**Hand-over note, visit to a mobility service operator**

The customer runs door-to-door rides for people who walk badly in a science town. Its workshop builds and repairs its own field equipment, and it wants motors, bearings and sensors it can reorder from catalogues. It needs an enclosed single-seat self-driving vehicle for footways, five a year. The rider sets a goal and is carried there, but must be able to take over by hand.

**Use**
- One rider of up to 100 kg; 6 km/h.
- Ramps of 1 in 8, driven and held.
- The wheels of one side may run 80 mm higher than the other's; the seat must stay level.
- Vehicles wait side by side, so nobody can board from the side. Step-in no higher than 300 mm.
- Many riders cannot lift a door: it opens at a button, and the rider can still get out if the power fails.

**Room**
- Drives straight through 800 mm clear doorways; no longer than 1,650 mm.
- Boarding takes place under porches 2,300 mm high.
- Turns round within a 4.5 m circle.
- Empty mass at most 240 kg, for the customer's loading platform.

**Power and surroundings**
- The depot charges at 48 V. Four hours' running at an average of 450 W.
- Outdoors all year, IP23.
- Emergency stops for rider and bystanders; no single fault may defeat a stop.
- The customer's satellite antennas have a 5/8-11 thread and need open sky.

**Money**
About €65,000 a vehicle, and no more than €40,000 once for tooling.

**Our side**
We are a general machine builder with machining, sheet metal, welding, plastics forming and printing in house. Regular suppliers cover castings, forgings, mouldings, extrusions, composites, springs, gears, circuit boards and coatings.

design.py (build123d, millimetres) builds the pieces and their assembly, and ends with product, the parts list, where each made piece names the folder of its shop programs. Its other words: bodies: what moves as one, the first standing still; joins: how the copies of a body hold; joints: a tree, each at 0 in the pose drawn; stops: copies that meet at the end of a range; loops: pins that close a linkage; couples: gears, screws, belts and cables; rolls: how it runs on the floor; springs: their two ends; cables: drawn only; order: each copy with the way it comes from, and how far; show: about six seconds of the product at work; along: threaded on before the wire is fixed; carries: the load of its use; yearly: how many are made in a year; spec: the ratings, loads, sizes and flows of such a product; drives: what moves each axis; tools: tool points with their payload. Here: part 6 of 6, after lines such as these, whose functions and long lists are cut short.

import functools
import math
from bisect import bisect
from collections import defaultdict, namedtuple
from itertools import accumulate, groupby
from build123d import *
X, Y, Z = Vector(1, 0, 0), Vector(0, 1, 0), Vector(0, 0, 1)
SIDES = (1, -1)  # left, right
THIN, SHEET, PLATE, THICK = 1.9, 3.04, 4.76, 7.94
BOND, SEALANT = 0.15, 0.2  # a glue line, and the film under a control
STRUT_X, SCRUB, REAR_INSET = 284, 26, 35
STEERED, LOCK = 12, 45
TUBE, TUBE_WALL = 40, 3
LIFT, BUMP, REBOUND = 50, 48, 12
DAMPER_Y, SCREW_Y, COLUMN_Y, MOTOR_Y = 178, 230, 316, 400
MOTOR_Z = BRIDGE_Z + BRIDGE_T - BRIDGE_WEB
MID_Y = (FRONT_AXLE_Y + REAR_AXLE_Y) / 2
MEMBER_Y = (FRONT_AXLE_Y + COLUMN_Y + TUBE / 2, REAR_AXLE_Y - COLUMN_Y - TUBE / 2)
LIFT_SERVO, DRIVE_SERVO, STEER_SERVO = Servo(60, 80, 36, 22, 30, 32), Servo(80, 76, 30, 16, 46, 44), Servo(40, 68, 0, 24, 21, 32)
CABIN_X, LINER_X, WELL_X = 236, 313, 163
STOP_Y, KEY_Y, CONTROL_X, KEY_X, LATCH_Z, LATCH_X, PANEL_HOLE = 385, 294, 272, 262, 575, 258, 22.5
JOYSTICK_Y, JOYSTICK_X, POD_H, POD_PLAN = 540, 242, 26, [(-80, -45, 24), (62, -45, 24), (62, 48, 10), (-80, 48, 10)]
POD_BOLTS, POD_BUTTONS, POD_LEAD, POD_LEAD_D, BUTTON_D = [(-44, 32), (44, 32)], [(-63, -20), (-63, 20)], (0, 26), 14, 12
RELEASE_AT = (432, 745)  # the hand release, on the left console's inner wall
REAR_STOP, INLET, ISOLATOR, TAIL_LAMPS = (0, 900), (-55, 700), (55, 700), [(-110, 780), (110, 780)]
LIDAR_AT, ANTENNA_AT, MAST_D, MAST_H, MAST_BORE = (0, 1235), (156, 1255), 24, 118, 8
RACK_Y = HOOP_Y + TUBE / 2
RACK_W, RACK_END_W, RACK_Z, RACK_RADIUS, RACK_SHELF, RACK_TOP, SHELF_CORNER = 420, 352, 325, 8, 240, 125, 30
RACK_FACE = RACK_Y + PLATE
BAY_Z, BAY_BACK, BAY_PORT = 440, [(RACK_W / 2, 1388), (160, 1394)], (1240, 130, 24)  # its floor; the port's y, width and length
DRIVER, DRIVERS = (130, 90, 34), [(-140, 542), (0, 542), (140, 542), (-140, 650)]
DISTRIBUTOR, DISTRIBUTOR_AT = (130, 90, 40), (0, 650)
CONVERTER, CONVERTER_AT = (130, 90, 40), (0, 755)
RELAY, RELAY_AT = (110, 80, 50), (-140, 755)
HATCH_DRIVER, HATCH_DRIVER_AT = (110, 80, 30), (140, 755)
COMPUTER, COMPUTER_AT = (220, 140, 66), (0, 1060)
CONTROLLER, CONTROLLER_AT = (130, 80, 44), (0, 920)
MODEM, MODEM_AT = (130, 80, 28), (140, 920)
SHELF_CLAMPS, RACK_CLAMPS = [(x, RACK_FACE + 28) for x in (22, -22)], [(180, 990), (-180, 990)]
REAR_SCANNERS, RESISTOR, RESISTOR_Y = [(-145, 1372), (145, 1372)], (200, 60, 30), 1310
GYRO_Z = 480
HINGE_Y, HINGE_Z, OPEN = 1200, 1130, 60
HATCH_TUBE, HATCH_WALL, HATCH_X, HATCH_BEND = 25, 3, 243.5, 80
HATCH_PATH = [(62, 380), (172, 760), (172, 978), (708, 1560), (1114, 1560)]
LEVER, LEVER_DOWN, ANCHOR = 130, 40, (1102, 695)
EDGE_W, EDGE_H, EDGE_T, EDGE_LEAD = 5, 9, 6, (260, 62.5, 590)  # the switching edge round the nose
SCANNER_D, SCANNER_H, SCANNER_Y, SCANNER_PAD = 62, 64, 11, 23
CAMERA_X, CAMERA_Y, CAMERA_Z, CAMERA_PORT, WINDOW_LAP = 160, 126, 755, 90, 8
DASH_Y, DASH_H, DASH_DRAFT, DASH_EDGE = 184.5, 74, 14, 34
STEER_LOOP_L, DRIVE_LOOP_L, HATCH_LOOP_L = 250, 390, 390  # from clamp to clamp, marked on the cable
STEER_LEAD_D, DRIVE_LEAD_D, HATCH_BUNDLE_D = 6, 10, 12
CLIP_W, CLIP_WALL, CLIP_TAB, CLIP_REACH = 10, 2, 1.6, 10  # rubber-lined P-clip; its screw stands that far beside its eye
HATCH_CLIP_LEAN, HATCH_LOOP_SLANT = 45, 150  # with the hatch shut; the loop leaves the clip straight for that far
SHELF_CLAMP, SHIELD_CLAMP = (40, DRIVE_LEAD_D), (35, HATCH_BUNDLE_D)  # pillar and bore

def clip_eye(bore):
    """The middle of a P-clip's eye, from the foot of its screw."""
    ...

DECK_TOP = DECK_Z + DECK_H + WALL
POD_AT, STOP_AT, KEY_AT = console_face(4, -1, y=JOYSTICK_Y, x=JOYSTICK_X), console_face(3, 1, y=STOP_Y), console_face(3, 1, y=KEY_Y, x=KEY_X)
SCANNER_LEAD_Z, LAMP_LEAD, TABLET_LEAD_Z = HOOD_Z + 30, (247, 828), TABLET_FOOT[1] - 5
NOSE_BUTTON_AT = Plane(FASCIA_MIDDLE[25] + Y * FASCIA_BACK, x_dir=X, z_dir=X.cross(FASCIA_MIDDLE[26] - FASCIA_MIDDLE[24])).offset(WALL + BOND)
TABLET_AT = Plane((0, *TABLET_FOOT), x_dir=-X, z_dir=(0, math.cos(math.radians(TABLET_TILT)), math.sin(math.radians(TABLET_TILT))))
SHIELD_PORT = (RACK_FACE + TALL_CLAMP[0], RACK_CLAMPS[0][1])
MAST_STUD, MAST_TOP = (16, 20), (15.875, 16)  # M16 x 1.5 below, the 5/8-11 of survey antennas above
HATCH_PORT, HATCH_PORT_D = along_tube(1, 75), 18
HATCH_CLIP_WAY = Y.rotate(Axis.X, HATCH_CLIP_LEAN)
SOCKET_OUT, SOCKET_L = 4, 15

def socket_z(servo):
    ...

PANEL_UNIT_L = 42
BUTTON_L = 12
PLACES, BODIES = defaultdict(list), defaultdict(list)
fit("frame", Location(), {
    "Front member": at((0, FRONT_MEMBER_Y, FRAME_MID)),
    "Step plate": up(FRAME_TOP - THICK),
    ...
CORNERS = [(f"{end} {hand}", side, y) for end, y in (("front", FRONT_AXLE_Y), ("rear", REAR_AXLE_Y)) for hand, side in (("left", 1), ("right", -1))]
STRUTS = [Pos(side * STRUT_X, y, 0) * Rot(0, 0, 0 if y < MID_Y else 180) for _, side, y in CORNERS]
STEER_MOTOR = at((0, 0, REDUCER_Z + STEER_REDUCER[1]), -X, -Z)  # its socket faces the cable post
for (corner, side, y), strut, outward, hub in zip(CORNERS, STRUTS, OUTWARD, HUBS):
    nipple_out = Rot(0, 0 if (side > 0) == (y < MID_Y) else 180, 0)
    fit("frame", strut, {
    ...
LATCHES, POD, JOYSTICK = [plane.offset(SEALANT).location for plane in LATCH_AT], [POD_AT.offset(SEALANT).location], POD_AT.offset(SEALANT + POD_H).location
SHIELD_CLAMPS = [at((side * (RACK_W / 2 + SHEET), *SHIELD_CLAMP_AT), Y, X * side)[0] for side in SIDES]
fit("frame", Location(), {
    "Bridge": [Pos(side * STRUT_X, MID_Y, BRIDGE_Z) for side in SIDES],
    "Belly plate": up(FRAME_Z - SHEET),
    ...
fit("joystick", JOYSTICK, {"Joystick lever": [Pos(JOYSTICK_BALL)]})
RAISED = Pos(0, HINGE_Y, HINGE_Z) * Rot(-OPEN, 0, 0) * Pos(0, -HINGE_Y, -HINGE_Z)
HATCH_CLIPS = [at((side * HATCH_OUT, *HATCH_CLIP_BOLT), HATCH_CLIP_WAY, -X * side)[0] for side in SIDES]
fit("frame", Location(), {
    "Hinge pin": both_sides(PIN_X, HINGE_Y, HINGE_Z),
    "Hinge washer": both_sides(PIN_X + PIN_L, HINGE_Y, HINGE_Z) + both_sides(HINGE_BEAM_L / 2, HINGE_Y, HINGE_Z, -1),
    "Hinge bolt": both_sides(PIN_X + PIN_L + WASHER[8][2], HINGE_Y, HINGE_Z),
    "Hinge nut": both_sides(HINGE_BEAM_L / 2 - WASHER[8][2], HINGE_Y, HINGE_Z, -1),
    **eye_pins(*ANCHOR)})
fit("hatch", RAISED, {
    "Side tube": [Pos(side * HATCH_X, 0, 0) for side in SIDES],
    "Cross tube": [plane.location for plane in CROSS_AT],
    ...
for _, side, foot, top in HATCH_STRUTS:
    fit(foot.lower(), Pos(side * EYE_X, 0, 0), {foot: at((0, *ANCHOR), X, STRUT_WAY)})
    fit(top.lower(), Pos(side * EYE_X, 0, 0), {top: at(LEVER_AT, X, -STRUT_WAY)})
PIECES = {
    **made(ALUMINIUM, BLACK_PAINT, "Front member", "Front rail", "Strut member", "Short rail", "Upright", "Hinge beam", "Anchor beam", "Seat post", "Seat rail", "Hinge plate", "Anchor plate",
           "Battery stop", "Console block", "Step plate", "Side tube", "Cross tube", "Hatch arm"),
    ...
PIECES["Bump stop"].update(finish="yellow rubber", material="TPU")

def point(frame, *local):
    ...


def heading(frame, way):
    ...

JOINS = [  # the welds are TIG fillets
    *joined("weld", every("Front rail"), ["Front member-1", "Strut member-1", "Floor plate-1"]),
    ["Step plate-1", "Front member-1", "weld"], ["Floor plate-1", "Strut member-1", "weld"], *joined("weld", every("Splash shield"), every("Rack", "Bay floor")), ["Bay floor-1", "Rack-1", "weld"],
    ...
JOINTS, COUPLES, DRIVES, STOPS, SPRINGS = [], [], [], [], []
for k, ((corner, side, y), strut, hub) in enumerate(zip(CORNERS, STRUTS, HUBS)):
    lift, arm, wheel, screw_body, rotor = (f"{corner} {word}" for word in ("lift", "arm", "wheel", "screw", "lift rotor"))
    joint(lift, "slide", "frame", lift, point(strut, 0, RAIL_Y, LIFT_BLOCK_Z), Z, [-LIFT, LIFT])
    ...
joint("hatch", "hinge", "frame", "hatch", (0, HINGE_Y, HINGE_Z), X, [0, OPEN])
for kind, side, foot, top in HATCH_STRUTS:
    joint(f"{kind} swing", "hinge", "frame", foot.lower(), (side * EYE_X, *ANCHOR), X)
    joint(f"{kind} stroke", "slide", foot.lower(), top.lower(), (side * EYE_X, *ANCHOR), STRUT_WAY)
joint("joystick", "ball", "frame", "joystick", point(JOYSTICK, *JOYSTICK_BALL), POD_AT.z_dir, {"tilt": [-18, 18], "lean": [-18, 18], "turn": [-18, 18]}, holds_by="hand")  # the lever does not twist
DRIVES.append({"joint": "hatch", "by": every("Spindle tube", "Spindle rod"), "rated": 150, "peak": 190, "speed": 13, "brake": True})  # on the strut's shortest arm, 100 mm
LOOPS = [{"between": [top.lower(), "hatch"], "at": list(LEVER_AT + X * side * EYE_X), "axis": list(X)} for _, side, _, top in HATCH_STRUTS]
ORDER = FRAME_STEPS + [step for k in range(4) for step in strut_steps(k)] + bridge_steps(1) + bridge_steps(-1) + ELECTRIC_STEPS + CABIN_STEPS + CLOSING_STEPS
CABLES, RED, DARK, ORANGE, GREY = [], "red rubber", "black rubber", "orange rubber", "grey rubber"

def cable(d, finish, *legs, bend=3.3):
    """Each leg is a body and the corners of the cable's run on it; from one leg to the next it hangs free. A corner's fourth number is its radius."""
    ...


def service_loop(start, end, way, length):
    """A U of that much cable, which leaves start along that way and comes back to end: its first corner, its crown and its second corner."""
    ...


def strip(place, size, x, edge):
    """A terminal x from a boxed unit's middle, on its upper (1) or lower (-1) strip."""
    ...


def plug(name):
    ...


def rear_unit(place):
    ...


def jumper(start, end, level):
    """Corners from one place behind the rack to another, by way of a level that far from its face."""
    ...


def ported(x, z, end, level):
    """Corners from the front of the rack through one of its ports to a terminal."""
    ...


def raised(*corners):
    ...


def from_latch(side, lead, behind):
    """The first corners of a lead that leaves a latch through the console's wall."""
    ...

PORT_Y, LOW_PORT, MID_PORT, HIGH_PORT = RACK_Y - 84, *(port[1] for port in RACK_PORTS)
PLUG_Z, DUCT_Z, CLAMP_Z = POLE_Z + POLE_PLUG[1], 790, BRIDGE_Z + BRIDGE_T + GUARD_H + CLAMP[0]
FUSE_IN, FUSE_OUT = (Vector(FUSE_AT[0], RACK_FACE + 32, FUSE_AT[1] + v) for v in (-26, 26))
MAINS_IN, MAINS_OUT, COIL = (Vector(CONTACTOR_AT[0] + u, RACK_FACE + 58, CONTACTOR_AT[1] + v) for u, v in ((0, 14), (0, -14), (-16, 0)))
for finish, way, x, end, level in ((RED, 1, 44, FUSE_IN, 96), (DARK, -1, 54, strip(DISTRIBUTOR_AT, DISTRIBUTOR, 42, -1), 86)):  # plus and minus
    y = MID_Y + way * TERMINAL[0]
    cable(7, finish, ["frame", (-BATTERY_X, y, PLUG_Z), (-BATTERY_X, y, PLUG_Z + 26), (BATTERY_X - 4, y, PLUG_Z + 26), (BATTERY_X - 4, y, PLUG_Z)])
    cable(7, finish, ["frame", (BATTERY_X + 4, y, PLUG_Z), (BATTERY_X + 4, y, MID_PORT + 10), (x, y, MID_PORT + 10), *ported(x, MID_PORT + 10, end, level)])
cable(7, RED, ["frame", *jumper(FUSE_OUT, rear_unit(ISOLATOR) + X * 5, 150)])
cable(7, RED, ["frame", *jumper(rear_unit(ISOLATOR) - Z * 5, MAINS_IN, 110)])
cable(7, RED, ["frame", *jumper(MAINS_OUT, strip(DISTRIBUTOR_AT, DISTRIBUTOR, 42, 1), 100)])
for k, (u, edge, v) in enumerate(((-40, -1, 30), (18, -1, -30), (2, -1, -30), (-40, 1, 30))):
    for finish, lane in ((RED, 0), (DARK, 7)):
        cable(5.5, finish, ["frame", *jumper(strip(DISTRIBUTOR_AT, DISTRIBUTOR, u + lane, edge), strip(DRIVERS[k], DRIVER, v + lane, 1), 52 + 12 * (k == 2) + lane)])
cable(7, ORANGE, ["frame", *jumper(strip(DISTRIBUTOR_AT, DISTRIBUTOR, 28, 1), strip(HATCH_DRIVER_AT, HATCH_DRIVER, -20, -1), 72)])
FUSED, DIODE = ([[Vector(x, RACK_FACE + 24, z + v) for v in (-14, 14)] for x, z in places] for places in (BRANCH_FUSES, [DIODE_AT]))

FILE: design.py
for d, finish, start, end, level in (
        (7, RED, rear_unit(ISOLATOR) + Z * 12, FUSED[0][0], 135), (4, RED, FUSED[0][1], strip(CONVERTER_AT, CONVERTER, 40, 1), 125),
        (4, DARK, strip(CONVERTER_AT, CONVERTER, -30, -1), strip(DISTRIBUTOR_AT, DISTRIBUTOR, 10, 1), 50),
        (7, RED, FUSE_OUT + X * 9, FUSED[1][0], 70), (4, RED, FUSED[1][1] + Z * 4, DIODE[0][1] + Z * 4, 150), (4, RED, DIODE[0][0], rear_unit(INLET) + Z * 5, 165),
        (4, DARK, rear_unit(INLET) + X * 5, strip(DISTRIBUTOR_AT, DISTRIBUTOR, -10, 1), 165)):
    cable(d, finish, ["frame", *jumper(start, end, level)])
for start, end, level in (
        (strip(CONVERTER_AT, CONVERTER, -44, 1), plug("supply"), 70), (strip(CONVERTER_AT, CONVERTER, 28, 1), strip(COMPUTER_AT, COMPUTER, 70, -1), 85),
        (strip(CONVERTER_AT, CONVERTER, 0, 1), strip(CONTROLLER_AT, CONTROLLER, 0, -1), 60), (strip(CONVERTER_AT, CONVERTER, -44, -1), strip(DRIVERS[3], DRIVER, 10, 1), 76),
        (strip(CONTROLLER_AT, CONTROLLER, -40, -1), plug("control"), 60), (plug("contactor"), COIL, 112), (plug("torque off"), strip(DRIVERS[3], DRIVER, -20, 1), 66),
        (strip(CONTROLLER_AT, CONTROLLER, -25, -1), strip(DRIVERS[3], DRIVER, -5, 1), 82), (strip(DRIVERS[3], DRIVER, 0, -1), strip(DRIVERS[0], DRIVER, -40, 1), 50),
        (strip(DRIVERS[0], DRIVER, 44, 1), strip(DRIVERS[1], DRIVER, -44, 1), 44), (strip(DRIVERS[1], DRIVER, 44, 1), strip(DRIVERS[2], DRIVER, -44, 1), 44),
        (strip(DRIVERS[2], DRIVER, 10, 1), strip(HATCH_DRIVER_AT, HATCH_DRIVER, 10, -1), 46),
        (strip(CONTROLLER_AT, CONTROLLER, 0, 1), strip(COMPUTER_AT, COMPUTER, 50, -1), 78), (strip(MODEM_AT, MODEM, 0, 1), strip(COMPUTER_AT, COMPUTER, 85, -1), 62),
        (rear_unit(REAR_STOP), plug("rear stop"), 140), (rear_unit(INLET) - X * 5, plug("inlet"), 130),
        (rear_unit(TAIL_LAMPS[0]) - X * 4, plug("tail lamps"), 120), (rear_unit(TAIL_LAMPS[0]) + X * 4, rear_unit(TAIL_LAMPS[1]), 160)):
    cable(4, GREY, ["frame", *jumper(start, end, level)])
cable(7, GREY, ["frame", *jumper(plug("relay"), strip(RELAY_AT, RELAY, 10, 1), 56)])

for k, (corner, side, y) in enumerate(CORNERS):
    front, socket = y < MID_Y, point(STRUTS[k], 0, MOTOR_Y + LIFT_SERVO.side / 2 + SOCKET_OUT, MOTOR_Z + socket_z(LIFT_SERVO))
    bend, z, x = MID_Y + (-12 if front else 12), 450 if front else 470, side * (64 if front else 72)
    cable(7, ORANGE, ["frame", socket, (socket[0], bend, socket[2]), (socket[0], bend, z), (side * 210, 840, z), (side * 210, 950, z), (x, 1000, MID_PORT + 4),
                      *ported(x, MID_PORT + 4, strip(DRIVERS[1 + side], DRIVER, side * (-24 if front else -12), -1), 72 if front else 56)])
    if front:
        socket = point(STRUTS[k] * STEER_MOTOR[0], 0, STEER_SERVO.side / 2 + SOCKET_OUT, socket_z(STEER_SERVO))
        clip, clamp = (Vector(point(PLACES[name][k], *clip_eye(STEER_LEAD_D))) for name in ("Steering cable clip", "Console cable clip"))
        turn, crown, _ = service_loop(clip, clamp, -Z, STEER_LOOP_L)
        cable(STEER_LEAD_D, ORANGE, [f"{corner} arm", socket, (clip.X, clip.Y, socket[2]), turn, crown],
              ["frame", clamp - Z * CLIP_W / 2, clamp + Z * 20, (side * 296, clamp.Y, 735), (side * STRUT_X, 480, CLAMP_Z), (side * STRUT_X, PORT_Y - 24, CLAMP_Z),
               *ported(side * 24, HIGH_PORT - 12, strip(DRIVERS[3], DRIVER, side * 6 + 20, -1), 104 + 4 * side)])
    else:
        motor, x = PLACES["Drive motor"][k - 2], SHELF_CLAMPS[k - 2][0]
        socket, way = Vector(point(motor, 0, DRIVE_SERVO.side / 2 + SOCKET_OUT, socket_z(DRIVE_SERVO))), Vector(heading(motor, Y))
        clip, clamp = Vector(point(PLACES["Drive cable clip"][k - 2], *clip_eye(DRIVE_LEAD_D))), Vector(point(PLACES["Shelf clamp"][k - 2], 0, 0, SHELF_CLAMP[0]))
        _, crown, turn = service_loop(clip, clamp, -Y, DRIVE_LOOP_L)
        cable(DRIVE_LEAD_D, ORANGE, [f"{corner} arm", socket, (x, socket.Y + (clip.Z - socket.Z) * way.Y / way.Z, clip.Z), clip - Y * CLIP_W / 2],
              ["frame", crown, turn, *jumper(clamp, strip(DRIVERS[1], DRIVER, x, -1), BAY_PORT[0] - RACK_FACE)])
cable(7, ORANGE, ["frame", *jumper((0, RESISTOR_Y - RESISTOR[1] / 2, RACK_Z + PLATE + 14), strip(DRIVERS[1], DRIVER, 0, -1), BAY_PORT[0] - RACK_FACE)])
for corners, x, z, end in (
        ([KEY_AT.offset(-PANEL_UNIT_L).origin, KEY_AT.offset(-PANEL_UNIT_L - 20).origin, (255, 415, DUCT_Z - 12), (255, 480, DUCT_Z - 12)], 34, 6, plug("key")),
        ([STOP_AT.offset(-PANEL_UNIT_L).origin, STOP_AT.offset(-PANEL_UNIT_L - 18).origin, (CONTROL_X, 480, DUCT_Z)], 26, 12, plug("stop")),
        ([*from_latch(1, 0, 36), (249, 250, 665), (249, 420, DUCT_Z - 4)], 8, 4, plug("left latch")), ([*from_latch(-1, 0, 36), (-249, 250, 665), (-249, 420, DUCT_Z - 4)], -28, 4, plug("right latch")),
        ([POD_AT.from_local_coords(spot) for spot in ((0, 0, SEALANT + POD_H), (0, 0, 16), (*POD_LEAD, 2), (*POD_LEAD, -30))], -16, 12, strip(CONTROLLER_AT, CONTROLLER, -16, 1))):
    lane, _, height = corners[-1]
    cable(4, GREY, ["frame", *corners, (lane, PORT_Y - 16, height), *ported(x, HIGH_PORT + z, end, 76 + x / 2)])
for u, v in POD_BUTTONS:
    cable(1.5, GREY, ["frame", *(point(POD[0], *spot) for spot in ((u, v, POD_H - BUTTON_L), (u, v, 6), (-3.5, v / 8, 6), (-3.5, v / 8, POD_H)))])
PULL = Vector(CABIN_X + PANEL_UNIT_L - 10, *RELEASE_AT)
cable(5, DARK, ["frame", *from_latch(1, 1, 56), (256, 245, 680), PULL - Y * 10], bend=8)  # the Bowden cables
cable(5, DARK, ["frame", *from_latch(-1, 1, 56), (-256, 245, 690), (-256, 440, DUCT_Z + 12), (-256, PORT_Y - 12, DUCT_Z + 12), (262, PORT_Y - 12, DUCT_Z + 12), (262, 490, DUCT_Z + 12),
                PULL + Vector(0, 7, 7)], bend=8)
cable(4, GREY, ["frame", (0, MEMBER_Y[0] + TUBE / 2 + SHEET + 26, GYRO_Z), (0, 760, GYRO_Z), (-60, 830, GYRO_Z), (-60, 1000, GYRO_Z), *ported(-46, MID_PORT + 10, strip(CONTROLLER_AT, CONTROLLER, 25, -1), 120)])
for side, (x, y) in zip(SIDES[::-1], REAR_SCANNERS):
    z, end, port = RACK_Z + PLATE + 14, strip(COMPUTER_AT, COMPUTER, side * 36, -1), BAY_PORT[0]
    cable(4, GREY, ["frame", (x, y - 25, z), (x, port, z), (end.X, port, z), (end.X, port, 480), (end.X, y - 62, 540), (end.X, y - 62, end.Z), end])
for (x, y), z, u in ((LIDAR_AT, DECK_TOP, 0), (ANTENNA_AT, DECK_TOP + MAST_H + MAST_TOP[1] + 2, 80)):
    end = strip(COMPUTER_AT, COMPUTER, u, 1)
    cable(5, DARK, ["frame", (x, y, z), (x, y, end.Z + 70), (end.X, y, end.Z + 40), (end.X, y, end.Z), end])
SPINDLE_LEAD = PLACES["Spindle tube"][0]
for d, along, x, z, u in ((7, 125, 50, -6, -10), (4, 135, 40, -14, 2)):  # motor and Hall encoder
    cable(d, DARK, ["spindle tube", point(SPINDLE_LEAD, -18, 0, along), point(SPINDLE_LEAD, -30, 0, along)],
          ["frame", (150, PORT_Y + 14, ANCHOR[1] + along), (x, PORT_Y + 14, HIGH_PORT + z), *jumper((x, RACK_Y, HIGH_PORT + z), strip(HATCH_DRIVER_AT, HATCH_DRIVER, u, 1), 64 + z)[1:]])
cable(1.5, GREY, raised(NOSE_BUTTON_AT.offset(-PANEL_UNIT_L).origin, NOSE_BUTTON_AT.offset(-PANEL_UNIT_L - 13).origin, (85, 113, 797), (85, 150, 797), (4, 230, TABLET_LEAD_Z),
                        (4, DASH_Y + DASH_H + 12, TABLET_LEAD_Z), TABLET_AT.from_local_coords((-4, 30, 0))))
PORT_AT = HATCH_PORT.offset(HATCH_TUBE / 2 - HATCH_WALL / 2).origin
for d, side, lane, end, run in (
        (5, 1, -3.5, strip(COMPUTER_AT, COMPUTER, 40, 1), [(HATCH_X - 3.5, 126, 802), (HATCH_X - 3.5, 120, 730), (0, 110, SCANNER_LEAD_Z), (0, SCANNER_Y + SCANNER_D / 2, SCANNER_LEAD_Z)]),
        (3, 1, 1, strip(HATCH_DRIVER_AT, HATCH_DRIVER, 30, 1), [(HATCH_X + 1, 126, 802), (HATCH_X + 1, 106, 720), (HATCH_X + 1, EDGE_LEAD[1] + 12, EDGE_LEAD[2]), EDGE_LEAD]),
        (3, 1, 4.2, plug("brow lamp"), [(LAMP_LEAD[0], 130, LAMP_LEAD[1]), (LAMP_LEAD[0], 100, LAMP_LEAD[1])]),
        (5, -1, -3, strip(COMPUTER_AT, COMPUTER, -40, 1), [(3 - HATCH_X, 126, 802), (3 - HATCH_X, 118, 712), (-100, 112, 712), (-100, 112, CAMERA_Z - 18)]),
        (5, -1, 3, strip(COMPUTER_AT, COMPUTER, -60, 1), [(-3 - HATCH_X, 126, 802), (-3 - HATCH_X, 124, 722), (-130, 146, 722), (0, 230, TABLET_LEAD_Z), (0, DASH_Y + DASH_H + 12, TABLET_LEAD_Z),
                                                          TABLET_AT.from_local_coords((0, 30, 0))])):
    inside, way = side * (HATCH_X + lane), HATCH_CLIP_WAY.cross(X)
    clip, clamp = (Vector(point(places[side < 0], *spot)) + X * side * lane for places, spot in ((HATCH_CLIPS, clip_eye(HATCH_BUNDLE_D)), (SHIELD_CLAMPS, Z * SHIELD_CLAMP[0])))
    slope = (PORT_AT.Z - run[0][2]) / (PORT_AT.Y - run[0][1])
    tube_run = [(inside, HATCH_PORT.origin.Y, PORT_AT.Z + slope * (HATCH_PORT.origin.Y - PORT_AT.Y)), *((inside, y, z) for y, z in HATCH_PATH[2:4]), (inside, 1136, HATCH_PATH[-1][1]), (inside, 1136, 1440),
                (inside, 1178, 1290), (inside, 1206, 1266), clip - way * 18, clip + way * CLIP_W / 2]
    hanging = Vector(point(RAISED, *(clip + way * HATCH_LOOP_SLANT)))
    y, z = SHIELD_PORT[0] - lane, SHIELD_PORT[1]
    cable(d, DARK, raised(*run[::-1], *tube_run),
          ["frame", hanging, *service_loop(hanging, clamp, -Z, HATCH_LOOP_L - HATCH_LOOP_SLANT), (clamp.X, clamp.Y, z), (clamp.X, y, z), (side * 150, y, z), (side * 150, y, end.Z), (end.X, y, end.Z), end])


def both(end, word, value):
    return {f"{end} {hand} {word}": value for hand in ("left", "right")}


product = {
    "name": "Single-seat self-driving mobility vehicle",
    "yearly": 5,
    "pieces": PIECES,
    "bodies": dict(BODIES),
    "joins": JOINS,
    "joints": JOINTS,
    "stops": STOPS,
    "loops": LOOPS,
    "couples": COUPLES,
    "springs": SPRINGS,
    "drives": DRIVES,
    "tools": [{"on": "Seat-1", "at": [0, 780, 672], "payload_kg": 100}],
    "rolls": {"along": [0, -1, 0], "wheels": [[f"{corner} wheel", f"Tyre-{k + 1}"] for k, (corner, _, _) in enumerate(CORNERS)]},
    "cables": CABLES,
    "order": ORDER,
    "show": [{"move": {"hatch": OPEN, **both("front", "steering", -STEERED)}, "seconds": 1.6},
             {"light": True, "move": {"roll": 600, "joystick.tilt": 15}, "seconds": 1.4},
             {"move": {"roll": 900, "front left lift": LIFT, "rear left lift": LIFT, "joystick.tilt": 0}, "seconds": 0.8},
             {"move": {"roll": 1200, "front left lift": 0, "rear left lift": 0, "front right lift": LIFT, "rear right lift": LIFT}, "seconds": 0.8},
             {"move": {"roll": 1400, "front right lift": 0, "rear right lift": 0, **both("front", "steering", LOCK - STEERED)}, "seconds": 1},
             {"move": {"hatch": 0, **both("front", "steering", 0)}, "seconds": 1.6}],
    "carries": [{"on": ["Seat-1"], "newtons": 1000}],
    "spec": {"size": [700, None, 2000], "grams": 204000, "volts": 48, "watts": 450, "run_hours": 4, "ip": 23}}
